Research groups and young firms write flight software but have no aircraft they can safely try it on. We are a start-up that wants to supply them with one: a folding octocopter, sold as an open development platform. Users will run their own control code on it, hang cameras and clamp on sensors that we haven't seen. Their code will crash, and the aircraft must not.

It travels in an estate car. One person sets it up on grass or dusty ground, in dry weather, without tools, and changes a broken propeller on site with one key. We need thirty a year, the first this season. The maker is a small machining firm. It does not work carbon fibre, and it can carry mould tools for only one kind of piece.

| Need | Target or limit |
|---|---|
| Take-off mass | 12 kg at most |
| Payload | 2 kg |
| Battery (given) | 22.2 V, 22 Ah, 206 × 91 × 66 mm, 2.9 kg |
| Hover at 12 kg, 20% charge left | at least 12 min |
| Width over turning rotors | 1,700 mm at most |
| Packed, without battery and payload | 800 × 750 × 750 mm at most |
| Payload mount (given) | two 12 mm rails, 155 mm between centres |
| Room under those rails on the ground | at least 280 mm |
| Payload camera in flight | no landing gear in its level view |
| Users' antennas (given) | two 60 × 7 mm discs, or four M3 on a 30.5 mm square |
| Antenna places | at least 300 mm apart, under open sky |
| Any one rotor stopped | comes down under control at 12 kg |
| Safety pilot | can stop the motors whatever code is flying |

# The design

## What the rotors must lift

12 kg weighs 118 N, so each of eight rotors hovers at 14.7 N. A 390 mm propeller then needs 104 W of ideal power. At about half overall efficiency that is 200 W each, 1.6 kW or 72 A in all. With 80% of 22 Ah used, hover lasts 0.8 × 22 / 72 × 60 = 14.7 min.

I choose 500 W sealed outrunners giving about 27 N each, 1.84 times the weight. With one stopped, lift, roll, pitch and yaw still balance. That rotor's hand carries 20.8, 20.8 and 17.2 N, the other hand 20.8, 20.8, 8.6 and 8.6 N. The busiest motor keeps a margin of 1.3.

## Choices that set the layout

| Choice | Taken | Rejected, and why |
|---|---|---|
| Rotors | flat ring, axes on a 570 mm radius | Stacked pairs on four arms, 670 mm propellers at the width limit: the lower blades, folded, would stand about 125 mm from the centre, where the tray's corners reach 138 |
| Arms | fold down | Fold sideways: pivots are 140 mm apart, and 390 mm arms turned only far enough to clear their neighbours' hinges leave the pack wider than 750 mm both ways |
| Propellers | two hinged blades | One piece: laid along a folded arm it reaches 195 mm below an axis only 103 mm above the floor |
| Landing gear | two legs that lift | Fixed legs stand in the camera's level view |
| Hub plates | 2 mm phenolic laminate | 2 mm aluminium adds over 0.3 kg |

Neighbouring rotors are 436 mm apart on average. Their sideways lean, explained below, brings every other pair 4 mm closer, which leaves 42 mm between blade tips.

## An arm that locks itself

Full thrust, taken as 28 N, acts 390 mm from the pivot: 10.9 N m. The root sleeve's two tails press on ledges in the hinge bracket about 15 mm behind the pivot, with some 730 N. The latch never carries lift. A sprung 4 mm bar over the tails only stops droop. Raising the arm cams the bar back until it snaps in; pulling two knobs inward 5 mm frees it.

The arm is a 25 mm tube with a 1 mm wall. At the sleeve's mouth it sees 28 × 345 × 12.5 / 5,440 = 22 MPa, and it bends about 1 mm.

Each rotor leans 2° sideways, towards its own yaw torque. In hover this adds 14.7 × sin 2° × 0.57 = 0.29 N m to the 0.3 N m of drag torque, so yaw control nearly doubles. A cross pin at each end of the tube fixes the lean, so there is a tube for each hand.

## Blades that pull 700 N

At 7,200 rpm a 15 g blade centred 83 mm out pulls 0.0148 × 0.083 × 754² = 700 N. Its bronze-bushed eye turns on a ground 5 mm shoulder screw. The shoulder is sunk 1.8 mm in the hub, and a cover ties the two screw heads together. A window in the cover passes both hub screws, so a balanced propeller goes on whole.

## Legs out of the picture

Standing, half the weight acts 160 mm outside each leg pivot: 9.4 N m, against a servo that stalls at 2.9. So the crank stands past centre with its link resting on the bracket, and the servo carries nothing.

| Joint | Needs | Has |
|---|---|---|
| Rotor | 0.55 N m at full thrust | 0.55 rated, 0.7 peak |
| Leg, lifting | about 1.2 N m at the leg, at most 0.6 at the crank | 1 rated, 2.9 stall |
| Leg, standing | 9.4 N m | link on its stop |
| Arm fold | 10.9 N m | two ledges |

A 65° lift leaves the leg 5° below level and the skids' lowest point 398 mm above the standing floor line. The payload rails' centres are at 365 mm.

## Battery above, payload below

Four hangers carry two upper rails for clamped sensors and two printed beams. The pack sits on the beams between stops, under two straps. The 155 mm payload rails run through the beams on either side of its foot, and the payload hangs below. Antenna platforms stand 342 mm apart and hold a 7 mm disc level with the hood's top.

## Keeping bad code from the motors

The user's controller and a separate autopilot both feed a fallback board. Its watchdog returns the motors to the autopilot. The pilot's cut switch shuts off all pulses through a transistor, with no flight software between.

Both flight controllers ride on a 0.3 kg deck on four gel mounts of 3 N/mm. That gives 32 Hz upright, against 88 Hz from the rotors in hover.

Eight motors at 29 A peak draw about 235 A, through 250 A plugs and 10 mm² leads. The power board feeds each arm through a 35 A fuse and an XT60. Each arm's two power wires and signal lead pass under the pivot and along the tube, then leave by a slot near the motor.

## Materials and processes

| Pieces | Material | Process, and what it asks |
|---|---|---|
| Hub plates, fairings, deck, compass shelf, trusses | phenolic laminate | routed; flat, with rounded inside corners |
| Brackets, leg ribs, sleeves, leg sockets, mounts, cranks, links, tees | 6061-T6 | milled, anodised; pivots reamed |
| Propeller hub | 7075-T6 | milled in two set-ups |
| Motor plate, propeller cover | 6061-T6 | laser-cut; cover reamed |
| Hangers | 5052-H32 | laser-cut, one bend |
| Arm, leg, skid and rail tubes | 6061-T6 | sawn; cross holes, where there are any, made in a jig |
| Latch knobs; plungers | 6061-T6; acetal | turned |
| Hub spacers; latch springs; light bar | 6061-T6; stainless steel 304; acrylic | sawn and tapped; coiled; laser-cut |
| Blades | PA6-GF30 | moulded: 480 a year in two hands, the one kind of piece given moulds |
| Hood, hood ring, platforms, beams, controller holders, panel housing | PA12 | nylon powder printing, no tools |
| Four circuit boards | FR4 | made as boards |

Motors, speed controllers, servos, autopilot, receivers, regulators, connectors and buffers are bought.

## Building and mending

The bottom plate comes first, then the power board, hinge brackets, legs, tray and arms. Each arm is plugged in while the hub is open. The rim panel and fairings follow, then the top plate, hood ring, deck, hood and propellers. The battery plugs are soldered to their leads last. A 144 mm hatch in the top plate leaves every arm plug within reach once hood and deck are off.

## Check

| Target | Verdict |
|---|---|
| 12 kg with 2 kg payload | Missed on estimate: the budget leaves 7.1 kg for the aircraft, and the pieces add up to about 7.4 and the leads to some 0.3 more. Until 0.6 kg is saved, payload is 1.4 kg. To save it, the hinge brackets, motor mounts, speed controllers and legs, about 2.5 kg together, must lose a quarter; their strength and heat have to be worked out again |
| Hover 12 min | 14.7 min calculated; to be tested |
| Width 1,700 mm | Met: 1,530 |
| Packed size, 800 × 750 × 750 mm | Met: 690 × 645 × 663 mm |
| Battery fit | Met: 212 × 93 mm between stops |
| Payload rails | Met: 12 mm at 155 |
| Room under rails, 280 mm | Met: 357 mm under the rails, 326 under the beams' posts, with 2 mm of skid sag |
| Level camera view | Met ahead and astern for views up to 120° wide, as the lifted skids' ends, 345 mm along and 600 out, lie 60° off. Missed sideways: seen from a camera 160 mm under the hub, a lifted skid is 79 mm higher and 613 mm out, so it shows 7° above level. Buyer to say: is a clear view ahead and astern enough, as the craft can turn? If not, the legs must lift higher and the camera hang lower: even right under the blades, 210 mm above the camera, a skid would show at 19°, which a wide lens still sees |
| Antennas, 300 mm apart | Met: both mountings, 342 mm apart, level with the hood's top |
| One rotor stopped | Thrust margin 1.3; control to be tested |
| Pilot's stop | Met by the circuit; to be proved on each craft |
| User's code crashes, aircraft doesn't | Not shown: the watchdog answers code that hangs. How the fallback board takes the motors back from code that runs on but steers wrongly has to be worked out, and both hand-overs tested in flight |
| Set-up without tools | Met: arms snap in, blades swing by hand |
| Propeller change | Met: two M3 screws, one key |
| Dry, dusty ground | Motors are closed, but the hub has air slots; to be tested |
| Moulds for one kind of piece | Met: blades only |
| Thirty a year, the first this season | Open: 48 milled pieces a craft make 1,440 a year. The maker's hours for them, and the delivery time of the blade moulds, have to be settled |

Trade-offs I accept, except the run button and the missing leg switches, which stay open:
- Changing an arm means taking off the hood and deck, and the user's controller is under the hood too.
- The panel's stop button lies inside the rotor circle, so it only makes a stopped craft safe to handle. The run button beside it would free the motors with a hand under the blades, so the fallback board must take it only while the pilot's cut switch is at stop. The motors would then stay dead until the pilot releases that switch. This interlock isn't in the model yet: there the button alone opens the latch.
- Unplugging the battery is the only hard isolation.
- The legs have no ground switch; they rely on the autopilot to know that it is airborne. A wrong word from it would drop the craft on someone's hands, so each leg needs a switch that cuts its servo's supply while it bears weight. This need is missed. A lowered leg's link lies on its stop in the air too, so the switch has to feel the load at the skid. Its place there, safe from grass and dust, and its lead past the leg's pivot have to be worked out.

The model below still lacks the leg switches, the run button's interlock and the weight saving. Its release waits for all three, for the take-over from wrong code, and for the buyer's answer on the camera's view.

design.py (build123d, millimetres) builds the pieces and their assembly, and ends with product, the parts list, where each made piece names the folder of its shop programs. Its other words: bodies: what moves as one, the first standing still; joins: how the copies of a body hold; joints: a tree, each at 0 in the pose drawn; stops: copies that meet at the end of a range; loops: pins that close a linkage; springs: their two ends; cables: drawn only; order: each copy with the way it comes from, and how far; show: about six seconds of the product at work; carries: the load of its use; yearly: how many are made in a year; spec: the ratings, loads, sizes and flows of such a product; drives: what moves each axis; tools: tool points with their payload; balances: it walks, flies, swims or balances. Part 1 of 3:

FILE: design.py
"""Folding flat octocopter of the 12 kg class: a development platform with a faceted hood, retracting legs and a battery tray."""

import math

from build123d import *



# ---- Screws
CLEAR = {2: 2.2, 2.5: 2.9, 3: 3.4, 4: 4.5}
PITCH = {2: 0.4, 2.5: 0.45, 3: 0.5, 4: 0.7, 5: 0.8}
RUN_OUT = 2  # core hole past a blind thread
INSERT_D, INSERT_L = 4, 4  # brass inserts in the printed pieces
LEAD_IN = 0.4

# ---- Hub
ARM_COUNT, FIRST_ARM = 8, 22.5
HUB_Z, PLATE_T, HUB_GAP = 479, 2, 34
FLOOR_Z = HUB_Z + PLATE_T
ROOF_Z = FLOOR_Z + HUB_GAP
TOP_Z = ROOF_Z + PLATE_T
PLATE_FLAT, PLATE_SIDE, PLATE_CORNER = 156, 38, 4  # between the arms: distance from the middle, half length
TOP_LOBE, BOTTOM_LOBE, LOBE_W = 178, 167, 37
HATCH_D = 144  # way to the arms' plugs
VENT_R, VENT_L, VENT_W = 92, 26, 16  # air slots in the bottom plate
SPACER_D, SPACER_THREAD = 6, 9
LEG_RIB_T, LEG_RIB_END, LEG_RIB_WINDOW = 6, 4, (35, 22)
RING_SCREWS = [(sx * 75, sy * 75) for sx in (1, -1) for sy in (1, -1)]
FAIRING_R, FAIRING_L, TAB_L, TAB_X, TAB_RELIEF, TAB_PLAY = 149, 84, 12, 24, 2, 0.3
LEAD_X, LEAD_Y, LEAD_D, GROMMET_HOLE = 16, -122, 5.5, 11
RELIEF_FLANGE, RELIEF_L = 14, 5  # a bushing grips each battery lead, so that no pull reaches its terminals

# ---- Arm hinge: x outward from the pivot
PIVOT_R, PIVOT_Z, DIHEDRAL, FOLD = 183, 493, 3, 93
PIVOT_D, PIVOT_PLAY = 4, 0.03
BRACKET_W, FORK_W, BRACKET_BACK, FORK_BACK, FORK_R = 35, 22, -48, -26, 5.5
BRACKET_LOW, BRACKET_HIGH = FLOOR_Z - PIVOT_Z, ROOF_Z - PIVOT_Z
NOSE_R, NOSE_SLOPE, LEDGE_X = 8, 60, -11.5
CHEEK_Y = (BRACKET_W + FORK_W) / 4
TOP_SCREWS = [(x, s * CHEEK_Y) for x in (-11, -41) for s in (1, -1)]
BOTTOM_SCREWS = [(x, s * CHEEK_Y) for x in (-21, -41) for s in (1, -1)]
BRACKET_THREAD = 7
CHANNEL_W, TUNNEL_W, TUNNEL_TOP = 12, 17, 1  # cable way between the prongs, and one through the bracket that passes the harness's XT60
POCKET_X, POCKET_L, POCKET_W, POCKET_DEPTH = -37, 16, 19, 8
LATCH_X, LATCH_Z, LATCH_D, LATCH_L, LATCH_TRAVEL, LATCH_PLAY = -17, 7, 4, 50, 5, 0.3
KNOB_D, KNOB_L, KNOB_GROOVE, KNOB_WAIST = 10, 7, 2, 8.5
PLUNGER_D, PLUNGER_NOSE, PLUNGER_TAIL, PLUNGER_HOLE, SPRING_SEAT = 8, 4, 16, 3.9, -45
SPRING_D, SPRING_WIRE, SPRING_FREE = 7, 0.6, 16.5
SPRING_L = LATCH_X - PLUNGER_TAIL - SPRING_SEAT
WASHER_T = 0.8

# ---- Root sleeve and leg socket: x along the tube from the pivot
TUBE_D, TUBE_WALL, TUBE_PLAY, COLLAR_D, BLEND_R = 25, 1, 0.1, 28.5, 5.5
SHOULDER_X, SEAT_X, SLEEVE_END = 9, 12, 45
TONGUE_W, TONGUE_TOP, TAIL_R, WAY_D = 20.1, 12, 20, 16
TAIL_STEP, TAIL_STEP_R = (-11, -5), 5.5
LUG_W, LUG_X, LUG_LOW, PINCH_Z, PINCH_X, SPOT_D = 10, 29, -20.5, -16.8, (33, 41), 6
SLIT_W, SAW_D, SLIT_END, SLIT_AXIS = 1, 40, 30, -30
PIN_X, PIN_D, PIN_L, PIN_PLAY = 17, 3, 28, 0.2
PIN_GRIP, BUSH_GRIP = 0.01, 0.03  # how far seats are reamed under size: for m6 dowels, which go in with retaining compound, and for bushes

# ---- Motor mount: x outward from the motor's axis
MOTOR_X, CANT = 390, 2
MOUNT_IN, MOUNT_OUT, MOUNT_W, MOUNT_LOW, MOUNT_TOP, MOUNT_R = -40, 30, 42, -10, 6, 3
MOUNT_WALL, MOUNT_POCKET_R = 3, 8
COLLAR_END, COLLAR_SEAT, RIB_Y, EAR_Y, EAR_L = -72, -42, 17.5, 22, 10
EAR_SCREWS, COLLAR_SLITS = [(COLLAR_END + EAR_L / 2, s * 18) for s in (1, -1)], [(-60, s * 30) for s in (1, -1)]
MOUNT_PIN_X = -47  # a cross pin in reamed holes at each end of the tube fixes the cant within 0.2 degrees
PLATE_SCREWS = [(x, s * (MOUNT_W / 2 - 3.5)) for x in (MOUNT_IN + 3.5, MOUNT_OUT - 3.5) for s in (1, -1)]
PLATE_THREAD = 5
SLOT_Z, SLOT_IN, SLOT_OUT, SLOT_RISE, SLOT_W = -4, -31, 21, 5, 3.2
LEAD_SLOT_X, LEAD_SLOT_L, LEAD_SLOT_W = 18, 12, 13  # way for the motor leads
END_PLAY = 0.5  # the pins locate the tube, not its sawn ends
ARM_TUBE_X = SEAT_X + END_PLAY
ARM_TUBE_L = MOTOR_X + COLLAR_SEAT - END_PLAY - ARM_TUBE_X
MARK_X, MARK_D = 240, 2  # a hole in its underside tells a clockwise rotor's tube from the other
EXIT_X, EXIT_L, EXIT_W = 272, 26, 12  # where the harness leaves the tube
ESC_IN, ESC_L, ESC_W, ESC_H = -39, 58, 38, 13
ESC_Y = (MOUNT_W - ESC_W) / 2
# Single plugs in the controller's ends, which pass the cross pin and the tube's slot one by one; plus is a pin and minus a socket
SUPPLY_PLUG, PHASE_PLUG, PULSE_PLUG, PLUG_SUNK, PLUG_PROUD = 6, 4.8, (7.8, 4.5), 7, 3
SUPPLY_AT, PULSE_AT, PHASE_AT = [(s * 3.5, -18) for s in (1, -1)], (12.5, -18), [(-9 - k * 5.2, -16.5) for k in (-1, 0, 1)]  # their y and z
HOLDER_X, HOLDER_TOP, HOLDER_LOW, HOLDER_T, POST_W, POST_T, ESC_SCREW_Z = (-24, 12), 0, -25, 2.5, 8, 6, -16

# ---- Motor and propeller: z up from the motor's foot, then from the propeller seat
MOTOR_D, MOTOR_H, SHAFT_D, AIR_GAP = 42, 39, 5, 0.3
MOTOR_PCD, SEAT_PITCH, PILOT_D = 25, 12, 4  # standard faces: motor foot 4 x M3 on 25, propeller seat 2 x M3 at 12
STATOR_D, STATOR_Z, STATOR_H, STEM_D, SLOTS, POLES = 35, 11, 18, 14, 12, 14
BEARING_D, BEARING_W, BEARING_Z = 11, 5, (3, 25)
HUB_T, HUB_D, HUB_END_R, BLADE_X, SHIM_D, SHIM_T = 5, 22, 7, 16, 12, 0.5
COVER_W, COVER_T, COVER_END_R, COVER_EDGE = 24, 2.5, 8, 0.6
COVER_SLOT_L, COVER_SLOT_W = 21, 18  # the window passes the heads of both hub screws, so a balanced propeller goes on and off whole
# A blade pulls 700 N at 7200 rpm. Its bushed eye then bears 45 MPa at most, 25 in hover and 90 at twice that pull, against 105 of the moist nylon
ROOT_T, ROOT_R, ROOT_BUSH_D = 6, 9.5, 8
# A blade turns on a ground shoulder that is sunk in the hub and tightened solid; the cover ties the two heads together
BLADE_PIN, BLADE_PIN_L, BLADE_SCREW, BLADE_THREAD, SHIM_HOLE = 5, 12, 4, 5, 5.2
WAVE_GAP = 0.7  # a light wave spring under the cover presses with 40 N: 30 N mm of friction hold a folded blade, whose weight turns it with 10
COVER_Z = HUB_T + ROOT_T + 2 * SHIM_T + WAVE_GAP
BLADE_PIN_SUNK = HUB_T + BLADE_PIN_L - COVER_Z - COVER_T
HUB_FOOT, HUB_RELIEF = 1.9, 23  # its ends reach down beside the motor's seat, for a full thread
BLADE_SWING = (-115, 127)  # against a hub screw each way
LEADING_LAND, TRAILING_LAND = 1.1, 1  # blunt edges
SHANK_CROWN = 2.6  # the shank is thicker than its edges by no more than this
# Blade stations from its pivot: span, leading edge, chord, pitch angle, thickness, height of the pitch axis
BLADE_ROWS = [
    (1, 8.5, 17, 0, 5.2, 0),
    (9, 7.5, 16, 0, 5, 0),
    (16, 7, 17.5, 10, 4.4, 0),
    (25, 7.5, 23, 19, 3.7, 0),
    (38, 8.5, 32, 21, 3.4, 0),
    (54, 9.5, 38, 18, 3.2, 0),
    (73, 10, 37, 15, 3, 0.5),
    (94, 10, 31, 12, 2.6, 1),
    (116, 9.5, 25, 10, 2.3, 1.5),
    (138, 8.5, 21, 8.5, 2, 2),
    (155, 7, 18, 7.5, 1.7, 2),
    (166, 4.5, 14.5, 7, 1.6, 1.2),
    (174, 0.5, 10, 7, 1.5, -1),
    (179, -4, 5, 7, 1.4, -3.4),
]

# ---- Hood, z up from the top plate: corner radius and height of each band of facets
HOOD_RINGS = [(122, 0), (120, 60), (113, 86), (99, 109), (76, 128), (48, 140), (22, 144)]
FACET, HOOD_WALL = 15, 1.6
ARCH_T, ARCH_DEPTH, ARCH_FOOT = 4, 8, 40  # a rib inside, from one ear to the other
HOOD_FLAT = HOOD_RINGS[0][0] * math.cos(math.radians(FACET))
HOOD_SCREW_X, HOOD_SCREW_Z = 25.5, 7
RING_H, RING_WALL, RING_PLAY, RING_BOSS, RING_FOOT = 12, 3, 0.5, 8, 3
EAR_T, EAR_OUTLINE = 10, [(86, 112), (108, 115), (116, 92), (104, 84)]
TRUSS_FOOT, TRUSS_MIDDLE, TRUSS_HEAD = [(104, 110), (111, 95)], (138, 112), [(167, 121), (175, 125)]
TRUSS_OUTLINE = [(94, 113), (177, 130), (181, 123), (169, 116), (109, 89)]
TRUSS_WINDOWS = [[(109, 113), (135, 118.5), (132.5, 111), (135, 103.5), (118, 96)], [(141, 120), (163, 124.5), (162, 115.5), (141, 106.5), (143.5, 113)]]
PLATFORM_X, PLATFORM_Z, PLATFORM_D, PLATFORM_T, PLATFORM_RIB = 171, 133, 76, 4, (27, 9)
ANTENNA_D, ANTENNA_RIM, ANTENNA_PLAY, ANTENNA_HOLES = 60, 7, 0.3, 30.5  # standard face: a 60 x 7 GNSS antenna disc, or four M3 on a 30.5 square
CLAW_ANGLES, CLAW_W, CLAW_T, LIP_L, LIP_T = (9, 171, 270), 9, 4, 6, 1.6
CLAW_SLOT, CLAW_ROOT, PLATFORM_WINDOW, PLATFORM_WINDOW_Y = 1.5, -17, 16, 19
ANTENNA_LEAD_D, ANTENNA_LEAD_Y = 9, 16  # way through the hood for each antenna's SMA plug

# ---- Legs: x outward, z up from the hub's underside
LEG_X, LEG_Z, LEG_SPLAY, LEG_LIFT, LEG_L = 148, -25, 20, 65, 467
LEG_PIVOT_D = 5
LEVER, LEVER_BOSS, LEVER_BACK = 18, 5.5, 14.5  # retract linkage
CRANK_X, CRANK_Z, CRANK_R, CRANK_REST, CRANK_SWING = 100, -13, 9.7, 9, 184
CRANK_HUB, CRANK_BOSS, CRANK_L, JOURNAL_D, JOURNAL_PLAY, CRANK_SCREW_Z = 6.5, 5, 13.5, 10, 0.05, 4
CRANK_CLEAR = 0.5  # between each web and its cheek, since the servo's spline places the cranks along their axis
SPLINE_D, SPLINE_DEPTH, SPLINE_TOOTH = 6, 4, 0.3
LINK_T, LINK_W, LINK_EYE, LINK_PIN_D, LINK_PIN_L = 6, 7, 5.5, 5, 20
RETRACT_IN, RETRACT_LOW, NOTCH_Z, NOTCH_W, RETRACT_SCREW_X = 61, -25, -18, 18, (79, 128)
BRIDGE_T, BRIDGE_OUT, BUSH_D, BUSH_L, ACCESS_D, PUNCH_D, PUNCH_OFFSET = 6, 122, 12, 6, 5.2, 3, 0.8
SERVO_X, SERVO_L, SERVO_W, SERVO_H, SERVO_HOLES, SERVO_POST = 90, 40, 20, 38, (48, 10), 10  # standard servo case
SERVO_LEAD = (58, 50)
SKID_D, SKID_L, FOOT_L, FOOT_W, FOOT_R, FOOT_H = 16, 670, 46, 19, 8, 42
SKID_WALL, FOOT_SEAT, FOOT_SCREW_Y = 1.5, 12, 19
FOOT_PIN_Z, FOOT_PIN_D, FOOT_PIN_L = 27, 4, 28  # keeps the skid from twisting round its leg
BUFFER_D, BUFFER_L, BUFFER_DEPTH, BUFFER_BORE = 30, 40, 30, 15.5  # they hold the tee 5 off the ground, and the skids sag 2 at take-off weight
LEG_TUBE_L = LEG_L - SEAT_X - FOOT_SEAT

# ---- Tray: x outward, z up from the hub's underside
HANGER_Y, HANGER_T, HANGER_IN, HANGER_OUT, HANGER_LOW, HANGER_TOE = 82, 3, 87, 109, -129, 97
BEND_R, FLANGE_L, FLANGE_HOLE_Y, FLANGE_HOLE_X = 3, 21, 15, (92.5, 103.5)
HANGER_WINDOWS = [[(91, -14), (105, -14), (105, -40), (101, -63), (91, -63)], [(91, -82), (103.5, -82), (91, -116)]]
RAIL_X, RAIL_Z, RAIL_D, RAIL_L, GLUE_GAP = 98, -72, 12, 176, 0.3  # the upper rails take 12 mm clamps beside the battery
BAR_X, BAR_Z, TOE_SCREW = 77.5, -114, (92, -124)  # standard face: 12 mm gimbal rails at 155; the payload hangs from them, under the battery
PAYLOAD_Z = -160
BEAM_T, BEAM_TOP, CELL, CELLS, STRUT, POST_X, POST_LOW = 5, -122, 15.5, 9, 1.2, 74, -151
SHELF_W, SHELF_T, BAR_WALL, BEAM_TAB, BEAM_TAB_AT = 14, 2, 2.5, (8, 1.5), (66, BAR_Z)
PACK_L, PACK_W, PACK_PLAY = 206, 91, (3, 1)  # standard face: a six-cell 22 Ah pack, 66 high, with room at each end and side
END_STOP_X, STOP_W, STOP_T, END_STOP_H, SIDE_STOP_H = 1.5 * CELL, 8, 3, 10, 5
STRAP_W, STRAP_T, STRAP_SLOT, STRAP_RIM = 15, 2, (3, 16), 2
STRAP_X = PACK_W / 2 + PACK_PLAY[1]
BEAM_Y = HANGER_Y + HANGER_T
BAR_L = 2 * (BEAM_Y + BEAM_T)

# ---- Rim panel: x across, y inward from its face, z up from the bottom plate
PANEL_Y, PANEL_WALL, PANEL_BOARD_Y = -150, 2, 5
BUTTON_X, BUTTON_Z, BUTTON_W, BUTTON_BODY, BUTTON_CAP, BUTTON_H = (-10.5, 0, 10.5), 9, 6, 3.6, 2.8, 7  # run, battery check, stop
BUTTON_DISH, BUTTON_DISH_DEPTH = 4, 0.4
LIGHT_Z, LIGHT_L, LIGHT_H, LIGHT_T = 26, 49, 3, 3
BROW_T, BROW_OUTLINE = 1, [(24, 23), (27, 20.5), (31, 20.5), (25.5, 29)]
LABEL_Z, LABEL_L, LABEL_H, LABEL_DEPTH = 18.5, 30, 8, 0.6
PANEL_SCREWS = [(s * 19, z) for s in (1, -1) for z in (8, 20.5)]
PANEL_TOP_X, PANEL_FOOT_X, PANEL_BOSS_Y = 22, 31, 7
PANEL_BOARD, PANEL_BOARD_Z, PANEL_PLUG_Z = (52, 25), 15.5, 14.5

# ---- Electronics
BOARD_T, BOARD_POST, BOARD_HOLE = 1.6, 5, 3.2
POWER_FLAT, POWER_T, POWER_HOLES = 62, 2, [(sx * 41, sy * 41) for sx in (1, -1) for sy in (1, -1)]
POWER_Z = FLOOR_Z + BOARD_POST + POWER_T
SOCKET_R, SOCKET_H, POLE_PITCH, PLUG_L, SIGNAL_R = 54.5, 8.4, 7.2, 16, 40  # XT60 and signal socket of each arm
SIGNAL_ASIDE = [0, 0, 0, 0, 0, -10, 10, 0]  # the two front arms' signal sockets stand clear of the battery lugs
NOSE_L, PLUG_GRIP = 7.5, 0.04
SOCKET_PIN, SOCKET_HOLE, TERMINAL_PINS, TERMINAL_PITCH, TERMINAL_HOLE = 7.65, 2.7, 4, 2.54, 1.6  # their solder pins
TERMINAL_X, TERMINAL_Y, TERMINAL_STEP, TERMINAL_W, TERMINAL_H, LUG_L, LUG_T = 9, -8, 12.7, 10, 10, 37, 1.5  # two terminals under each lug
TERMINAL_PLACES = [(s * TERMINAL_X, TERMINAL_Y - k * TERMINAL_STEP) for k in (0, 1) for s in (1, -1)]
TRUNK_PLUG, SENSE_PLUG, FEED_PLUGS = (0, 19), (0, 27), [(-18, 4.5), (0, 4.5), (18, 4.5)]
SENSOR_Y = -88
BUZZER, SOUND_HOLE = (0, 12), 8  # under the power board, over a hole in the bottom plate
# The whole deck, 0.3 kg with both flight controllers, floats on four mounts: 32 Hz upright and 16 Hz sideways, against 88 Hz of the rotors in hover
DECK_FLAT, DAMPER_H, DAMPER_THREAD, DAMPERS = 100, 16, 5, [(sx * 64, sy * 52) for sx in (1, -1) for sy in (1, -1)]
DECK_Z = TOP_Z + DAMPER_H + PLATE_T
DECK_SLOT_X, DECK_SLOT_Y, DECK_SLOT_L, DECK_SLOT_W = 34.5, -50, 60, 7
CARD_X, CARD, CARD_HOLES = 68, (54, 72), [(sx * 23, sy * 32) for sx in (1, -1) for sy in (1, -1)]
CARD_Z = DECK_Z + BOARD_POST + BOARD_T
AUTOPILOT, REGULATOR, RADIO, SATELLITE, PORT_DEPTH = (46, 62, 16), (22, 30, 9), (32, 24, 11), (20, 22, 7), 0.6
REGULATOR_X, REGULATOR_Y, RADIO_X, RADIO_Y, SATELLITE_AT = (-26, 0, 26), -73, 19, 74, (49, -69)
# The compasses stand 130 above the battery leads, whose field there is 5 uT in hover; the autopilot takes it off by the measured current
DECK_POST, DECK_POSTS = 90, [(sx * 33, sy * 40) for sx in (1, -1) for sy in (1, -1)]
COMPASS_SHELF, COMPASS_WINDOW, COMPASS_Z = (78, 92), (52, 32), DECK_Z + DECK_POST + PLATE_T
GNSS_D, GNSS_H, GNSS_LEAD, GNSS_PLACES = 36, 13, 12, [(s * 19, 22) for s in (1, -1)]
# Standard faces: JST series by pitch, length beyond the end pins, depth, and height without and with the plug; GH and XA plugs latch
JST = {"PH": (2, 3.9, 4.5, 6, 8), "GH": (1.25, 4.5, 4.25, 4.05, 7.3), "XA": (2.5, 5, 6.4, 7.6, 9.8)}
# Series and poles. The battery's voltage, its measure, the stop loop, the radio and the gear each have a connector that fits no other
PLUG_KINDS = {"Three-way plug": ("PH", 3), "Four-way plug": ("PH", 4), "Ten-way plug": ("PH", 10), "Trunk plug": ("PH", 11), "Autopilot plug": ("PH", 12), "Feed plug": ("XA", 2),
              "Panel plug": ("XA", 4), "Voltage plug": ("GH", 2), "Gear plug": ("GH", 3), "Stop plug": ("GH", 4), "Radio plug": ("GH", 5)}
# Sockets on the two cards: kind, x, y, turn; and on the back of the panel board: kind, x
FALLBACK_PLUGS = {"autopilot": ("Autopilot plug", 0, 29, 0), "controller": ("Ten-way plug", 0, -29, 0), "out": ("Trunk plug", -20, 0, 90), "override": ("Radio plug", 22, 20, 90),
                  "supply": ("Three-way plug", -20, -20, 90), "stop": ("Stop plug", 22, -20, 90)}
CONTROLLER_PLUGS = {"out": ("Ten-way plug", 0, -29, 0), "power": ("Three-way plug", 21, -18, 90), "gnss": ("Four-way plug", -9, 29, 0), "link": ("Four-way plug", 9, 29, 0)}
PANEL_PLUGS = {"left servo": ("Three-way plug", -21), "gear": ("Gear plug", -11.5), "supply": ("Panel plug", 0), "stop": ("Stop plug", 11.5), "right servo": ("Three-way plug", 21)}
MAIN_PLUGS = {"red": (29, -136, 374, 13, 35), "black": (-7, -136, 387, 10, 34)}  # top of each battery plug, diameter, length
BULLET_D, BULLET_ROOT = 8, -18

UP = (Align.CENTER, Align.CENTER, Align.MIN)
DOWN = (Align.CENTER, Align.CENTER, Align.MAX)
X, Y, Z = Vector(1, 0, 0), Vector(0, 1, 0), Vector(0, 0, 1)


def polar(radius, angle):
    return radius * math.cos(math.radians(angle)), radius * math.sin(math.radians(angle))


def facing(point, way):
    """A place whose z points along way."""
    return Location(Plane(origin=point, z_dir=way))


def spot(frame, *point):
    return (frame * Pos(*point)).position


def heading(frame, way):
    return spot(frame, *way) - frame.position


def drilled(places, d, depth):
    with Locations(*places):
        Cylinder(d / 2, depth, align=DOWN, mode=Mode.SUBTRACT)


def tapped(places, d, depth):
    """Blind thread, with its core hole running on."""
    drilled(places, d, depth)
    drilled(places, d - PITCH[d], depth + RUN_OUT)


def led_in(places, d, size=LEAD_IN):
    with Locations(*places):
        Cone(d / 2, d / 2 + size, size, align=DOWN, mode=Mode.SUBTRACT)


def rounded(points, radius):
    with BuildSketch() as shape:
        Polygon(*points, align=None)
        fillet(shape.vertices(), radius)
    return shape.sketch


def side_view(y):
    """The plane at y on which x and z are drawn; it faces -y."""
    return Plane.XZ.offset(-y)


# ---- Frames
SIDES = [Rot(0, 0, 0), Rot(0, 0, 180)]
SPOKES = [Rot(0, 0, FIRST_ARM + i * 360 / ARM_COUNT) for i in range(ARM_COUNT)]
HANDS = [1, -1] * (ARM_COUNT // 2)  # 1 turns anticlockwise, seen from above
RED_ARMS = (1, 2)  # the two that mark the heading
HINGES = [s * Pos(PIVOT_R, 0, PIVOT_Z) for s in SPOKES]
ARMS = [h * Rot(0, -DIHEDRAL, 0) for h in HINGES]
PODS = [a * Pos(MOTOR_X, 0, 0) * Rot(CANT * hand, 0, 0) for a, hand in zip(ARMS, HANDS)]
MOTORS = [p * Pos(0, 0, MOUNT_TOP + PLATE_T) for p in PODS]
PARKED = [0, 0, 0, 0, -3, 0, 7, 0]
BELLS = [m * Rot(0, 0, angle) for m, angle in zip(MOTORS, PARKED)]
ROTORS = [b * Pos(0, 0, MOTOR_H) * Rot(0, 0, 90) for b in BELLS]
BLADES = [r * s * Pos(BLADE_X, 0, HUB_T + SHIM_T + ROOT_T / 2) for r in ROTORS for s in SIDES]
FAIRINGS = [Rot(0, 0, a) * Pos(0, FAIRING_R, FLOOR_Z) for a in range(0, 360, 45) if a != 180]
UNDER = [s * Pos(0, 0, HUB_Z) for s in SIDES]
HIPS = [u * Pos(LEG_X, 0, LEG_Z) for u in UNDER]
LEGS = [h * Rot(0, 90 - LEG_SPLAY, 0) for h in HIPS]
FEET = [leg * Pos(LEG_L, 0, 0) * Rot(0, -90, 0) for leg in LEGS]
CRANKS = [u * Pos(CRANK_X, 0, CRANK_Z) * Rot(0, -CRANK_REST, 0) for u in UNDER]
HANGERS = [u * Pos(0, y, 0) for u, y in ((UNDER[0], HANGER_Y), (UNDER[0], -BEAM_Y), (UNDER[1], HANGER_Y), (UNDER[1], -BEAM_Y))]
HOODS = [s * Pos(0, 0, TOP_Z) for s in SIDES]
PANEL = Pos(0, PANEL_Y, FLOOR_Z)
FALLBACK, CONTROLLER = Pos(CARD_X, 0, CARD_Z), Pos(-CARD_X, 0, CARD_Z)

LEVER_PIN = polar(LEVER, 180 - LEG_SPLAY - LEG_LIFT / 2)  # in the leg socket
LINK_RUN = spot(LEGS[0], LEVER_PIN[0], 0, LEVER_PIN[1]) - spot(CRANKS[0], CRANK_R, 0, 0)
LINK_L = round(LINK_RUN.length, 1)
LINKS = [c * Pos(CRANK_R, 0, 0) * Rot(0, CRANK_REST - math.degrees(math.atan2(LINK_RUN.Z, LINK_RUN.X)), 0) for c in CRANKS]
ACCESS = Vector(CRANK_X, CRANK_Z) + polar(CRANK_R, CRANK_REST)  # x and z at which the crank pin is pressed in
MOTOR_SCREWS = [polar(MOTOR_PCD / 2, 45 + 90 * k) for k in range(4)]
RETRACT_SCREWS = [(x, s * CHEEK_Y) for x in RETRACT_SCREW_X for s in (1, -1)]
RIB_SCREWS = [(s * x, s * y) for s in (1, -1) for x, y in RETRACT_SCREWS]
RIB_SPAN = RETRACT_SCREW_X[1] - RETRACT_SCREW_X[0]
SERVO_SCREWS = [(SERVO_X + sx * SERVO_HOLES[0] / 2, CRANK_Z + sz * SERVO_HOLES[1] / 2) for sx in (1, -1) for sz in (1, -1)]
FLANGE_SCREWS = [tuple(spot(h, x, FLANGE_HOLE_Y, 0))[:2] for h in HANGERS for x in FLANGE_HOLE_X]
HOOD_SCREWS = [facing((sx * HOOD_SCREW_X, sy * HOOD_FLAT, HOOD_SCREW_Z), sy * Y) for sy in (1, -1) for sx in (1, -1)]
THUMB_SCREWS = [facing((s * HOOD_FLAT, 0, HOOD_SCREW_Z), s * X) for s in (1, -1)]
RING_SEAT = Pos(0, 0, -HOOD_WALL - RING_PLAY)
BAND_FOOT, BAND_HEAD = (Vector(r * math.cos(math.radians(FACET)), ANTENNA_LEAD_Y, z) for r, z in HOOD_RINGS[1:3])
ANTENNA_LEADS = [Pos(0, shift, 0) * side * facing((BAND_FOOT + BAND_HEAD) / 2, Y.cross(BAND_HEAD - BAND_FOOT)) for side, shift in zip(SIDES, (0, 2 * ANTENNA_LEAD_Y))]


# ---- Hub
def hub_outline(lobe):
    """Eight flats with a lobe for each arm, slotted for the fairings' tabs."""
    corners = []
    for spoke in SPOKES:
        before, after = spoke * Rot(0, 0, -FIRST_ARM), spoke * Rot(0, 0, FIRST_ARM)
        corners += [spot(before, PLATE_FLAT, PLATE_SIDE), spot(spoke, lobe, -LOBE_W / 2), spot(spoke, lobe, LOBE_W / 2), spot(after, PLATE_FLAT, -PLATE_SIDE)]
    with BuildSketch() as outline:
        add(rounded(corners, PLATE_CORNER))
        with Locations(*[f * Pos(s * TAB_X, 0, -FLOOR_Z) for f in FAIRINGS for s in (1, -1)]):
            SlotCenterToCenter(TAB_L, PLATE_T + TAB_PLAY, mode=Mode.SUBTRACT)
    return outline.sketch


def make_top_plate():
    with BuildPart() as plate:
        extrude(hub_outline(TOP_LOBE), PLATE_T)
        Hole(HATCH_D / 2)
        with Locations(*[tuple(spot(h, *p))[:2] for h in HINGES for p in TOP_SCREWS], *RING_SCREWS, *RIB_SCREWS, *DAMPERS, *[(s * PANEL_TOP_X, PANEL_Y + PANEL_BOSS_Y) for s in (1, -1)]):
            Hole(CLEAR[3] / 2)
    return plate.part


def make_bottom_plate():
    with BuildPart() as plate:
        extrude(hub_outline(BOTTOM_LOBE), PLATE_T)
        with BuildSketch(), PolarLocations(VENT_R, ARM_COUNT, FIRST_ARM):
            SlotOverall(VENT_L, VENT_W)
        extrude(amount=PLATE_T, mode=Mode.SUBTRACT)
        with Locations(*[tuple(spot(h, *p))[:2] for h in HINGES for p in BOTTOM_SCREWS], *RING_SCREWS, *RIB_SCREWS, *POWER_HOLES, *FLANGE_SCREWS, *[(s * PANEL_FOOT_X, PANEL_Y + PANEL_BOSS_Y) for s in (1, -1)]):
            Hole(CLEAR[3] / 2)
        with Locations(*[p for s in (1, -1) for p in ((s * LEAD_X, LEAD_Y), (s * SERVO_LEAD[0], s * SERVO_LEAD[1]))]):
            Hole(GROMMET_HOLE / 2)
        with Locations(BUZZER):
            Hole(SOUND_HOLE / 2)
    return plate.part


def make_fairing():
    with BuildPart() as fairing:
        with BuildSketch():
            Rectangle(FAIRING_L, HUB_GAP)
            with GridLocations(2 * TAB_X, 0, 2, 1):
                Rectangle(TAB_L, HUB_GAP + 2 * PLATE_T)
            with Locations(*[(s * TAB_X + k * (TAB_L + TAB_RELIEF) / 2, v * HUB_GAP / 2) for s in (1, -1) for k in (1, -1) for v in (1, -1)]):
                Circle(TAB_RELIEF / 2, mode=Mode.SUBTRACT)
        extrude(amount=PLATE_T)
    return fairing.part


def make_hub_spacer():
    with BuildPart() as spacer:
        Cylinder(SPACER_D / 2, HUB_GAP, align=UP)
        chamfer(spacer.edges().filter_by(GeomType.CIRCLE), 0.3)
        tapped([Pos(0, 0, HUB_GAP), Rot(180, 0, 0)], 3, SPACER_THREAD)
    return spacer.part


def make_leg_rib():
    """Ties the two plates together over a leg bracket's cheek, so that both take the leg's moment"""
    with BuildPart() as rib:
        with BuildSketch(Plane.XZ), Locations((0, HUB_GAP / 2)):
            RectangleRounded(RIB_SPAN + 2 * LEG_RIB_END, HUB_GAP, 1)
            RectangleRounded(*LEG_RIB_WINDOW, FORK_R, mode=Mode.SUBTRACT)
        extrude(amount=LEG_RIB_T / 2, both=True)
        tapped([facing((s * RIB_SPAN / 2, 0, z), way) for s in (1, -1) for z, way in ((HUB_GAP, Z), (0, -Z))], 3, SPACER_THREAD)
    return rib.part


# ---- Arm hinge
def make_hinge_bracket():
    nose_x = NOSE_R / math.tan(math.radians(NOSE_SLOPE / 2))
    brow_x = nose_x - (BRACKET_HIGH + NOSE_R) / math.tan(math.radians(NOSE_SLOPE))
    with BuildPart() as bracket:
        with BuildSketch(Plane.XZ) as side:
            Polygon((BRACKET_BACK, BRACKET_LOW), (LEDGE_X, BRACKET_LOW), (LEDGE_X, -NOSE_R), (nose_x, -NOSE_R), (brow_x, BRACKET_HIGH), (BRACKET_BACK, BRACKET_HIGH), align=None)
            fillet(side.vertices().sort_by(Axis.X)[-1], NOSE_R)
            Circle(PIVOT_D / 2, mode=Mode.SUBTRACT)
            with Locations((LATCH_X - LATCH_TRAVEL / 2, LATCH_Z)):
                SlotCenterToCenter(LATCH_TRAVEL, LATCH_D + LATCH_PLAY, mode=Mode.SUBTRACT)
        extrude(amount=BRACKET_W / 2, both=True)
        # the fork; its floor is the ledge that takes the lift
        with BuildSketch(Plane.XY.offset(-NOSE_R)):
            RectangleRounded(-2 * FORK_BACK, FORK_W, FORK_R)
        extrude(amount=HUB_GAP, mode=Mode.SUBTRACT)
        with Locations((0, 0, TUNNEL_TOP)):
            Box(-2 * BRACKET_BACK, TUNNEL_W, HUB_GAP, align=DOWN, mode=Mode.SUBTRACT)
        with BuildSketch(Plane.XY.offset(BRACKET_HIGH)), Locations((POCKET_X, 0)):
            RectangleRounded(POCKET_L, POCKET_W, FORK_R)
        extrude(amount=-POCKET_DEPTH, mode=Mode.SUBTRACT)
        drilled([facing((FORK_BACK, 0, LATCH_Z), X)], PLUNGER_D + LATCH_PLAY, FORK_BACK - SPRING_SEAT)
        tapped([Pos(x, y, BRACKET_HIGH) for x, y in TOP_SCREWS] + [facing((x, y, BRACKET_LOW), -Z) for x, y in BOTTOM_SCREWS], 3, BRACKET_THREAD)
        led_in([facing((0, s * BRACKET_W / 2, 0), s * Y) for s in (1, -1)], PIVOT_D)
    return bracket.part


def collar_section(u0, u1, v0, v1):
    """A collar's ring with a lug blended into it."""
    with BuildSketch() as section:
        Circle(COLLAR_D / 2)
        with Locations(((u0 + u1) / 2, (v0 + v1) / 2)):
            Rectangle(u1 - u0, v1 - v0)
        fillet([v for v in section.vertices() if abs(math.hypot(v.X, v.Y) - COLLAR_D / 2) < 0.01 and abs(v.Y) > 0.01], BLEND_R)
    return section.sketch


def tube_socket(tail, pivot_d):
    """A slit collar for a 25 tube, with two prongs of the given side view on the pivot."""
    with BuildPart() as socket:
        extrude(Plane.XZ * tail, TONGUE_W / 2, both=True)
        with Locations((SHOULDER_X, 0, 0)):
            Box(3 * TAIL_R, CHANNEL_W, 3 * TAIL_R, align=(Align.MAX, Align.CENTER, Align.CENTER), mode=Mode.SUBTRACT)
        with BuildSketch(Plane.YZ.offset(SHOULDER_X)):
            Circle(COLLAR_D / 2)
        extrude(amount=LUG_X - SHOULDER_X)
        extrude(Plane.YZ.offset(LUG_X) * collar_section(-LUG_W / 2, LUG_W / 2, LUG_LOW, 0), SLEEVE_END - LUG_X)
        mouth = [facing((SLEEVE_END, 0, 0), X)]
        drilled(mouth, TUBE_D + TUBE_PLAY, SLEEVE_END - SEAT_X)
        drilled(mouth, WAY_D, SLEEVE_END - SHOULDER_X)
        led_in(mouth, TUBE_D + TUBE_PLAY)
        with BuildSketch(Plane.XZ), Locations((SLIT_END + SAW_D / 2, SLIT_AXIS)):
            SlotCenterToCenter(SAW_D, SAW_D)
        extrude(amount=SLIT_W / 2, both=True, mode=Mode.SUBTRACT)
        heads = [facing((x, LUG_W / 2, PINCH_Z), Y) for x in PINCH_X]
        drilled(heads, 3, LUG_W + BLEND_R)
        drilled(heads, CLEAR[3], LUG_W / 2)
        drilled([h * Rot(180, 0, 0) for h in heads], SPOT_D, COLLAR_D)
        with Locations((PIN_X, 0, 0)):
            Hole((PIN_D - PIN_GRIP) / 2)
        with Locations(facing((0, 0, 0), Y)):
            Hole((pivot_d + PIVOT_PLAY) / 2)
    return socket.part


def tongue():
    with BuildSketch() as root:
        Polygon((0, -NOSE_R), (SHOULDER_X, -NOSE_R), (SHOULDER_X, TONGUE_TOP), (0, TONGUE_TOP), align=None)
    return root.sketch


def make_root_sleeve():
    """Its tails lie level when the arm is up: on the ledges, and under the latch bar."""
    pad, foot, crest = LATCH_Z - LATCH_D / 2, *TAIL_STEP
    level = [spot(Rot(0, 0, -DIHEDRAL), x, z) for x, z in ((-TAIL_R, -NOSE_R), (0, -NOSE_R), (foot, pad), (-TAIL_R, pad))]
    with BuildSketch() as tail:
        Polygon(level[0], (0, -NOSE_R), (0, TONGUE_TOP), (crest, TONGUE_TOP), level[2], level[3], align=None)
        fillet(tail.vertices().sort_by_distance(level[2])[0], TAIL_STEP_R)
        Circle(TAIL_R, mode=Mode.INTERSECT)
        add(tongue())
    return tube_socket(tail.sketch, PIVOT_D)


def make_latch_plunger():
    with BuildPart() as plunger:
        with Locations((0, 0, PLUNGER_NOSE)):
            Cylinder(PLUNGER_D / 2, PLUNGER_NOSE + PLUNGER_TAIL, align=DOWN)
        chamfer(plunger.edges().filter_by(GeomType.CIRCLE), LEAD_IN)
        with Locations(facing((0, 0, 0), Y)):
            Hole(PLUNGER_HOLE / 2)
    return plunger.part


def make_latch_spring():
    with BuildPart() as spring:
        Cylinder(SPRING_D / 2, SPRING_L, align=UP)
        Hole(SPRING_D / 2 - SPRING_WIRE)
    return spring.part


def make_latch_knob():
    with BuildPart() as knob:
        Cylinder(KNOB_D / 2, KNOB_L, align=UP)
        chamfer(knob.edges().filter_by(GeomType.CIRCLE), 0.8)
        with BuildSketch(Plane.XY.offset(KNOB_L / 2)):
            Circle(KNOB_D)
            Circle(KNOB_WAIST / 2, mode=Mode.SUBTRACT)
        extrude(amount=KNOB_GROOVE / 2, both=True, mode=Mode.SUBTRACT)
        Hole((LATCH_D - PIN_GRIP) / 2)
        led_in([Rot(180, 0, 0)], LATCH_D - PIN_GRIP)
    return knob.part


# ---- Tubes, along x from their first end
def tube(d, length, wall=TUBE_WALL):
    with BuildPart() as cut:
        with BuildSketch(Plane.YZ):
            Circle(d / 2)
            Circle(d / 2 - wall, mode=Mode.SUBTRACT)
        extrude(amount=length)
    return cut.part


def pin_places(hand):
    """The arm tube's two cross holes: upright at the root, and leaning by the motor's cant at the mount."""
    return [Pos(PIN_X - ARM_TUBE_X, 0, 0), Pos(MOTOR_X + MOUNT_PIN_X - ARM_TUBE_X, 0, 0) * Rot(CANT * hand, 0, 0)]


def handed_tube(hand):
    with BuildPart() as arm:
        add(tube(TUBE_D, ARM_TUBE_L))
        with Locations(*pin_places(hand)):
            Hole((PIN_D + PIVOT_PLAY) / 2)
        with BuildSketch(), Locations((EXIT_X - ARM_TUBE_X, 0)):
            SlotOverall(EXIT_L, EXIT_W)
        extrude(amount=-TUBE_D, mode=Mode.SUBTRACT)
        if hand < 0:
            drilled([Pos(MARK_X - ARM_TUBE_X, 0, 0)], MARK_D, TUBE_D)
    return arm.part


def make_arm_tube():
    """For a rotor that turns anticlockwise."""
    return handed_tube(1)


def make_arm_tube_cw():
    return handed_tube(-1)


def make_leg_tube():
    with BuildPart() as leg:
        add(tube(TUBE_D, LEG_TUBE_L))
        with Locations((PIN_X - SEAT_X, 0, 0)):
            Hole((PIN_D + PIN_PLAY) / 2)
        with Locations((LEG_L - FOOT_PIN_Z - SEAT_X, 0, 0)):
            Hole((FOOT_PIN_D + PIN_PLAY) / 2)
    return leg.part


def make_skid():
    with BuildPart() as skid:
        add(tube(SKID_D, SKID_L, SKID_WALL))
        with Locations(*[facing((SKID_L / 2 + s * FOOT_SCREW_Y, 0, 0), Y) for s in (1, -1)]):
            Hole(CLEAR[3] / 2)
    return skid.part


def make_payload_rail():
    return tube(RAIL_D, RAIL_L)


def make_tray_bar():
    return tube(RAIL_D, BAR_L)


# ---- Motor mount
def mount_outline():
    with BuildSketch() as outline:
        with Locations(((MOUNT_IN + MOUNT_OUT) / 2, 0)):
            Rectangle(MOUNT_OUT - MOUNT_IN, MOUNT_W)
        fillet(outline.vertices().group_by(Axis.X)[-1], MOUNT_R)
    return outline.sketch


def make_motor_mount():
    with BuildPart() as mount:
        extrude(Plane.YZ.offset(COLLAR_END) * collar_section(-EAR_Y, EAR_Y, -LUG_W / 2, LUG_W / 2), MOUNT_IN - COLLAR_END)
        with Locations(*[(COLLAR_END + EAR_L, s * (RIB_Y + EAR_Y / 2), 0) for s in (1, -1)]):
            Box(MOUNT_IN - COLLAR_END, EAR_Y, COLLAR_D, align=(Align.MIN, Align.CENTER, Align.CENTER), mode=Mode.SUBTRACT)
        extrude(Plane.XY.offset(MOUNT_LOW) * mount_outline(), MOUNT_TOP - MOUNT_LOW)
        with BuildSketch(Plane.XY.offset(MOUNT_LOW)), Locations(((MOUNT_IN + MOUNT_OUT) / 2, 0)):
            RectangleRounded(MOUNT_OUT - MOUNT_IN - 2 * MOUNT_WALL, MOUNT_W - 2 * MOUNT_WALL, MOUNT_POCKET_R)
        extrude(amount=MOUNT_TOP - MOUNT_LOW, mode=Mode.SUBTRACT)
        mouth = [facing((COLLAR_END, 0, 0), -X)]
        drilled(mouth, TUBE_D + TUBE_PLAY, COLLAR_SEAT - COLLAR_END)
        led_in(mouth, TUBE_D + TUBE_PLAY)
        with BuildSketch(), Locations(*[(x - SAW_D / 2, y) for x, y in COLLAR_SLITS]):
            SlotCenterToCenter(SAW_D, SAW_D)
        extrude(amount=SLIT_W / 2, both=True, mode=Mode.SUBTRACT)
        heads = [Pos(x, y, LUG_W / 2) for x, y in EAR_SCREWS]
        drilled(heads, 3, LUG_W + BLEND_R)
        drilled(heads, CLEAR[3], LUG_W / 2)
        drilled([h * Rot(180, 0, 0) for h in heads], SPOT_D, COLLAR_D)
        with Locations((MOUNT_PIN_X, 0, 0)):
            Hole((PIN_D - PIN_GRIP) / 2)
        # a hooked slot in each side wall takes the controller's holder
        with BuildSketch(Plane.XZ):
            SlotCenterPoint(((SLOT_IN + SLOT_OUT) / 2, SLOT_Z), (SLOT_OUT, SLOT_Z), SLOT_W)
            SlotCenterPoint((SLOT_IN, SLOT_Z + SLOT_RISE / 2), (SLOT_IN, SLOT_Z), SLOT_W)
        extrude(amount=MOUNT_W / 2, both=True, mode=Mode.SUBTRACT)
        tapped([Pos(x, y, MOUNT_TOP) for x, y in PLATE_SCREWS], 2.5, PLATE_THREAD)
    return mount.part


def make_motor_plate():
    with BuildPart() as plate:
        with BuildSketch():
            add(mount_outline())
            Circle(BEARING_D / 2, mode=Mode.SUBTRACT)
            with Locations((LEAD_SLOT_X, 0)):
                RectangleRounded(LEAD_SLOT_L, LEAD_SLOT_W, 2, mode=Mode.SUBTRACT)
        extrude(amount=PLATE_T)
        with Locations(*MOTOR_SCREWS):
            Hole(CLEAR[3] / 2)
        with Locations(*PLATE_SCREWS):
            Hole(CLEAR[2.5] / 2)
    return plate.part


def make_controller_holder():
    """y outward from the mount's side."""
    middle, span = sum(HOLDER_X) / 2, HOLDER_X[1] - HOLDER_X[0]
    with BuildPart() as holder:
        with BuildSketch(Plane.XZ), Locations((middle, (SLOT_Z - 2 + HOLDER_LOW + 2) / 2)):
            Rectangle(span, SLOT_Z - HOLDER_LOW - 4)
        extrude(amount=-HOLDER_T)
        with BuildSketch(Plane.XZ), Locations(*[(x, (HOLDER_TOP + HOLDER_LOW) / 2) for x in HOLDER_X]):
            RectangleRounded(POST_W, HOLDER_TOP - HOLDER_LOW, 2)
        extrude(amount=-POST_T)
        with BuildSketch(Plane.YZ.offset(HOLDER_X[0])), Locations((HOLDER_T, ESC_SCREW_Z)):
            Circle(HOLDER_T - 0.2)
        extrude(amount=span)
        drilled([facing((x, POST_T, z), Y) for x in HOLDER_X for z in (SLOT_Z, ESC_SCREW_Z)], CLEAR[3], POST_T)
    return holder.part


def make_speed_controller():
    """Finned case; the origin is the middle of its top face's inner end."""
    with BuildPart() as case:
        with BuildSketch(), Locations((ESC_L / 2, 0)):
            RectangleRounded(ESC_L, ESC_W, 2)
        extrude(amount=-ESC_H)
        with Locations((ESC_L / 2 + 4, 0, -ESC_H)), GridLocations(6, 0, 7, 1):
            Box(3, ESC_W, 2.5, align=UP, mode=Mode.SUBTRACT)
        drilled([facing((x - ESC_IN, ESC_W / 2, ESC_SCREW_Z - MOUNT_LOW), Y) for x in HOLDER_X], 3, 6)
        drilled([facing((0, y - ESC_Y, z - MOUNT_LOW), -X) for y, z in SUPPLY_AT], SUPPLY_PLUG - PLUG_GRIP, PLUG_SUNK)
        drilled([facing((ESC_L, y - ESC_Y, z - MOUNT_LOW), X) for y, z in PHASE_AT], PHASE_PLUG - PLUG_GRIP, PLUG_SUNK)
        with Locations((0, PULSE_AT[0] - ESC_Y, PULSE_AT[1] - MOUNT_LOW)):
            Box(2 * PLUG_SUNK, PULSE_PLUG[0] - PLUG_GRIP, PULSE_PLUG[1] - PLUG_GRIP, mode=Mode.SUBTRACT)
    return case.part


def make_bullet_plug(d):
    """Standard face: a gold bullet in its sleeve; z outward from its socket's mouth."""
    with BuildPart() as plug:
        with Locations((0, 0, PLUG_PROUD)):
            Cylinder(d / 2, PLUG_SUNK + PLUG_PROUD, align=DOWN)
        chamfer(plug.edges().filter_by(GeomType.CIRCLE), LEAD_IN)
    return plug.part


def make_pulse_plug():
    """x outward from its socket's mouth."""
    with BuildPart() as plug:
        with BuildSketch(Plane.YZ.offset(-PLUG_SUNK)):
            Rectangle(*PULSE_PLUG)
        extrude(amount=PLUG_SUNK + PLUG_PROUD)
    return plug.part


def make_tube_grommet():
    """Lines the slot in the arm tube; the origin is on the tube's axis."""
    with BuildPart() as grommet:
        with BuildSketch(Plane.YZ):
            Circle(TUBE_D / 2 + 0.8)
            Circle(TUBE_D / 2 - TUBE_WALL - 0.8, mode=Mode.SUBTRACT)
        extrude(amount=EXIT_L, both=True)
        with BuildSketch():
            SlotOverall(EXIT_L + 2, EXIT_W + 2)
            SlotOverall(EXIT_L - 2, EXIT_W - 2, mode=Mode.SUBTRACT)
        extrude(amount=-TUBE_D, mode=Mode.INTERSECT)
        add(make_arm_tube().moved(Pos(ARM_TUBE_X - EXIT_X, 0, 0)), mode=Mode.SUBTRACT)
    return grommet.part


# ---- The bought motor
def turned(points):
    with BuildPart() as body:
        with BuildSketch(Plane.XZ):
            Polygon(*points, align=None)
        revolve(axis=Axis.Z)
    return body.part


def make_motor_base():
    low, high, bore = *BEARING_Z, BEARING_D / 2
    with BuildPart() as base:
        add(turned([(bore, 0), (18, 0), (18, 2), (20.5, 5), (20.5, 6.5), (STEM_D / 2 + 1, 6.5), (STEM_D / 2 + 1, STATOR_Z), (STEM_D / 2, STATOR_Z), (STEM_D / 2, high + BEARING_W),
                    (bore, high + BEARING_W), (bore, high), (bore - 0.8, high), (bore - 0.8, low + BEARING_W), (bore, low + BEARING_W)]))
        drilled([facing((x, y, 0), -Z) for x, y in MOTOR_SCREWS], 3, 5.5)
    return base.part

def make_motor_stator():
    """Twelve wound teeth."""
    with BuildPart() as stator:
        with BuildSketch(Plane.XY.offset(STATOR_Z)):
            Circle(STATOR_D / 2)
            Circle(STATOR_D / 2 - 1.2, mode=Mode.SUBTRACT)
            with PolarLocations(STATOR_D / 2, SLOTS, 180 / SLOTS):
                Rectangle(4, 1.8, mode=Mode.SUBTRACT)
            Circle(STEM_D / 2 + 3)
            with PolarLocations(13, SLOTS):
                Rectangle(7.6, 2.6)
        extrude(amount=STATOR_H)
        with Locations((0, 0, STATOR_Z + STATOR_H / 2)), PolarLocations(13.2, SLOTS):
            Box(5.2, 5.2, STATOR_H + 5)
        Hole(STEM_D / 2)
    return stator.part


def make_motor_bell():
    """Closed can with its shaft and the propeller seat."""
    can, shaft, top, clip = MOTOR_D / 2, SHAFT_D / 2, BEARING_Z[1] + BEARING_W, BEARING_Z[0]
    inside = STATOR_D / 2 + AIR_GAP + 2
    with BuildPart() as bell:
        add(turned([(0, 1), (shaft, 1), (shaft, clip - 0.75), (2, clip - 0.75), (2, clip), (shaft, clip), (shaft, top), (3.4, top), (3.4, top + 1), (8.5, top + 1), (8.5, 34), (18, 33),
                    (inside, 31), (inside, 7), (can, 7), (can, 9), (can - 0.3, 9.5), (can - 0.3, 29), (can, 29.5), (can, 32.5), (can - 1, 34.5), (can - 3.5, 36), (11, 37), (10, MOTOR_H),
                    (PILOT_D / 2, MOTOR_H), (PILOT_D / 2, MOTOR_H + 3), (0, MOTOR_H + 3)]))
        drilled([Pos(s * SEAT_PITCH / 2, 0, MOTOR_H) for s in (1, -1)], 3, 6.5)
    return bell.part


def make_motor_magnets():
    bore = STATOR_D / 2 + AIR_GAP
    with BuildPart() as magnets:
        with BuildSketch(Plane.XY.offset(STATOR_Z)):
            Circle(bore + 2)
            Circle(bore, mode=Mode.SUBTRACT)
            with PolarLocations(bore, POLES):
                Rectangle(3, 1.4, mode=Mode.SUBTRACT)
        extrude(amount=STATOR_H)
    return magnets.part


# ---- Propeller
def make_propeller_hub():
    pivots = [Pos(s * BLADE_X, 0, HUB_T) for s in (1, -1)]
    with BuildPart() as hub:
        with BuildSketch(Plane.XY.offset(-HUB_FOOT)) as plan:
            SlotCenterToCenter(2 * BLADE_X, 2 * HUB_END_R)
            Circle(HUB_D / 2)
            fillet([v for v in plan.vertices() if abs(v.X) < HUB_D / 2], 3.5)
        extrude(amount=HUB_FOOT + HUB_T)
        Box(HUB_RELIEF, 2 * HUB_D, HUB_FOOT, align=DOWN, mode=Mode.SUBTRACT)
        Hole((PILOT_D + PIVOT_PLAY) / 2)
        with GridLocations(0, SEAT_PITCH, 1, 2):
            Hole(CLEAR[3] / 2)
        drilled(pivots, BLADE_SCREW, HUB_FOOT + HUB_T)
        drilled(pivots, BLADE_PIN + PIVOT_PLAY, BLADE_PIN_SUNK)
        led_in([Rot(180, 0, 0)], PILOT_D + PIVOT_PLAY)
    return hub.part


def make_propeller_cover():
    """An oval: two flat arcs that run into a round end about each pivot."""
    bulge = COVER_W / 2 - COVER_END_R
    flank = COVER_END_R + (BLADE_X ** 2 + bulge ** 2) / (2 * bulge)
    with BuildPart() as cover:
        with BuildSketch() as plan:
            for s, mode in ((1, Mode.ADD), (-1, Mode.INTERSECT)):
                with Locations((0, s * (flank - COVER_W / 2))):
                    Circle(flank, mode=mode)
            fillet(plan.vertices(), COVER_END_R)
            SlotOverall(COVER_SLOT_L, COVER_SLOT_W, mode=Mode.SUBTRACT)
        extrude(amount=COVER_T)
        chamfer(cover.faces().sort_by(Axis.Z)[-1].outer_wire().edges(), COVER_EDGE)
        with GridLocations(2 * BLADE_X, 0, 2, 1):
            Hole((BLADE_PIN + PIVOT_PLAY) / 2)
    return cover.part


def blade_line(row, hand, side):
    """Points from the leading to the trailing edge: side 1 the upper face, -1 the lower, 0 the mean line."""
    span, lead, chord, angle, thick, height = row
    width, camber = chord * math.cos(math.radians(angle)), 0.04 * chord * min(angle / 7, 1)
    points = []
    for share, fullness in ((0, 0), (0.06, 0.52), (0.16, 0.86), (0.32, 1), (0.55, 0.84), (0.8, 0.44), (1, 0)):
        y, land = lead - share * width, max(LEADING_LAND + share * (TRAILING_LAND - LEADING_LAND), thick - SHANK_CROWN)
        mean = height + y * math.tan(math.radians(angle)) + 4 * camber * share * (1 - share)
        points.append(Vector(span, hand * y, mean + side * (land + fullness * (thick - land)) / 2))
    return points


def blade(hand, bore=ROOT_BUSH_D - BUSH_GRIP):
    """Along x from its pivot, with a swept and drooping tip. Blades are weighed and paired to 0.02 g, and each propeller is balanced on a mandrel."""
    sections = []
    for row in BLADE_ROWS:
        upper, lower = blade_line(row, hand, 1), blade_line(row, hand, -1)
        with BuildLine() as outline:
            Spline(upper)
            Line(upper[-1], lower[-1])
            Spline(lower[::-1])
            Line(lower[0], upper[0])
        sections.append(Face(outline.wire()))
    with BuildPart() as wing:
        loft(sections)
        with BuildSketch():
            Circle(ROOT_R)
        extrude(amount=ROOT_T / 2, both=True, taper=1)
        drilled([Pos(0, 0, ROOT_T)], bore, 2 * ROOT_T)
    return wing.part


def make_blade_ccw():
    return blade(1)


def make_blade_cw():
    return blade(-1)


# ---- Hood
def facets(radius):
    """Facets of equal angle, with a double one at the front, the back and each side."""
    return [polar(radius, a) for a in range(0, 360, FACET) if a % 90]


def hood_body(wall):
    """The hood's outside, or with a wall its inside."""
    with BuildSketch() as profile:
        Polygon((-1, -2 * HOOD_WALL), (HOOD_RINGS[0][0], -2 * HOOD_WALL), *HOOD_RINGS, (-1, HOOD_RINGS[-1][1]), align=None)
        if wall:
            offset(amount=-wall, kind=Kind.INTERSECTION)
    rings = sorted(((v.X, v.Y) for v in profile.vertices() if v.X > HOOD_RINGS[-1][0] / 2 and v.Y > -HOOD_WALL / 2), key=lambda ring: ring[1])
    rings[0] = (rings[0][0], 0)
    with BuildPart() as body:
        for radius, height in rings:
            with BuildSketch(Plane.XY.offset(height)):
                Polygon(*facets(radius), align=None)
        loft(ruled=True)
    return body.part


def make_hood():
    with BuildPart() as room:
        add(hood_body(HOOD_WALL))
        with Locations((0, 0, ARCH_FOOT)):
            Box(2 * HOOD_FLAT, ARCH_T, HOOD_RINGS[-1][1], align=UP, mode=Mode.SUBTRACT)
        add(hood_body(HOOD_WALL + ARCH_DEPTH))
    with BuildPart() as hood:
        add(hood_body(0))
        for side in SIDES:
            extrude(side * (Plane.XZ * rounded(EAR_OUTLINE, 3)), EAR_T / 2, both=True)
        add(room.part, mode=Mode.SUBTRACT)
        drilled([side * facing((x, EAR_T / 2, z), Y) for side in SIDES for x, z in TRUSS_FOOT], CLEAR[3], EAR_T)
        drilled(HOOD_SCREWS + THUMB_SCREWS, CLEAR[3], 2 * HOOD_WALL)
        drilled(ANTENNA_LEADS, ANTENNA_LEAD_D, 2 * HOOD_WALL)
    return hood.part


def make_hood_ring():
    """The spigot that the hood slips over"""
    corner = (HOOD_FLAT - HOOD_WALL - RING_PLAY) / math.cos(math.radians(FACET))
    seats = [s * RING_SEAT for s in HOOD_SCREWS + THUMB_SCREWS]
    with BuildPart() as ring:
        with BuildSketch():
            Polygon(*facets(corner), align=None)
        extrude(amount=RING_H)
        chamfer(ring.edges().group_by(Axis.Z)[-1], 1)
        with BuildSketch():
            Polygon(*facets(corner - RING_WALL), align=None)
        extrude(amount=RING_H, mode=Mode.SUBTRACT)
        with BuildSketch(), Locations(*[tuple(spot(s, 0, 0, -RING_BOSS / 2 - 1))[:2] for s in seats]):
            Rectangle(RING_BOSS, RING_BOSS)
        extrude(amount=RING_H)
        with BuildSketch(), PolarLocations(corner - RING_WALL / 2, 4, 45):
            RectangleRounded(18, 12, 3, align=(Align.MAX, Align.CENTER))
        extrude(amount=RING_FOOT)
        drilled([Pos(x, y, RING_FOOT) for x, y in RING_SCREWS], CLEAR[3], RING_FOOT)
        drilled(seats, INSERT_D, RING_BOSS - 1)
    return ring.part


def make_truss():
    with BuildPart() as truss:
        with BuildSketch():
            add(rounded(TRUSS_OUTLINE, 3))
            for window in TRUSS_WINDOWS:
                add(rounded(window, 1), mode=Mode.SUBTRACT)
        extrude(amount=PLATE_T)
        with Locations(*TRUSS_FOOT, TRUSS_MIDDLE, *TRUSS_HEAD):
            Hole(CLEAR[3] / 2)
    return truss.part


def make_right_platform():
    """The antenna slides in from behind, under the three lips; the side claws stand on sprung arms, and snap 0.8 over its widest part."""
    rim, seat, under_lip = PLATFORM_D / 2, ANTENNA_D / 2 + ANTENNA_PLAY, PLATFORM_T + ANTENNA_RIM + ANTENNA_PLAY
    reach, depth = PLATFORM_RIB
    holes = [(x - PLATFORM_X, z - PLATFORM_Z) for x, z in TRUSS_HEAD]
    with BuildSketch() as claw:
        Polygon((seat, PLATFORM_T), (seat + CLAW_T, PLATFORM_T), (seat + CLAW_T, under_lip + LIP_T), (seat - LIP_L, under_lip + LIP_T), (seat - LIP_L, under_lip + LEAD_IN), (seat, under_lip), align=None)
    with BuildPart() as platform:
        with BuildSketch() as disc:
            Circle(rim)
            with Locations(*[(s * (reach + CLAW_SLOT / 2), CLAW_ROOT + rim) for s in (1, -1)]):
                SlotOverall(PLATFORM_D, CLAW_SLOT, rotation=90, mode=Mode.SUBTRACT)
            fillet([v for v in disc.vertices() if v.Y > 0], 1)
            with GridLocations(0, 2 * PLATFORM_WINDOW_Y, 1, 2):
                Circle(PLATFORM_WINDOW / 2, mode=Mode.SUBTRACT)
            with GridLocations(ANTENNA_HOLES, ANTENNA_HOLES, 2, 2):
                Circle(CLEAR[3] / 2, mode=Mode.SUBTRACT)
        extrude(amount=PLATFORM_T)
        for angle in CLAW_ANGLES:
            extrude(Rot(0, 0, angle) * (Plane.XZ * claw.sketch), CLAW_W / 2, both=True)
        with BuildSketch(Plane.XZ) as lug:
            Polygon((-16, 0), (-8, -17), (0, -17), (9, -11), (11, 0), align=None)
            fillet([v for v in lug.vertices() if v.Y < 0], 3)
        extrude(amount=EAR_T / 2, both=True)
        with BuildSketch(Plane.XZ):
            Polygon((-reach, 0), (0, -depth), (reach, 0), align=None)
        extrude(amount=PLATFORM_T / 2, both=True)
        drilled([facing((x, EAR_T / 2, z), Y) for x, z in holes], CLEAR[3], EAR_T)
    return platform.part


def make_left_platform():
    with BuildPart() as platform:
        add(mirror(make_right_platform(), Plane.XZ, mode=Mode.PRIVATE))
    return platform.part
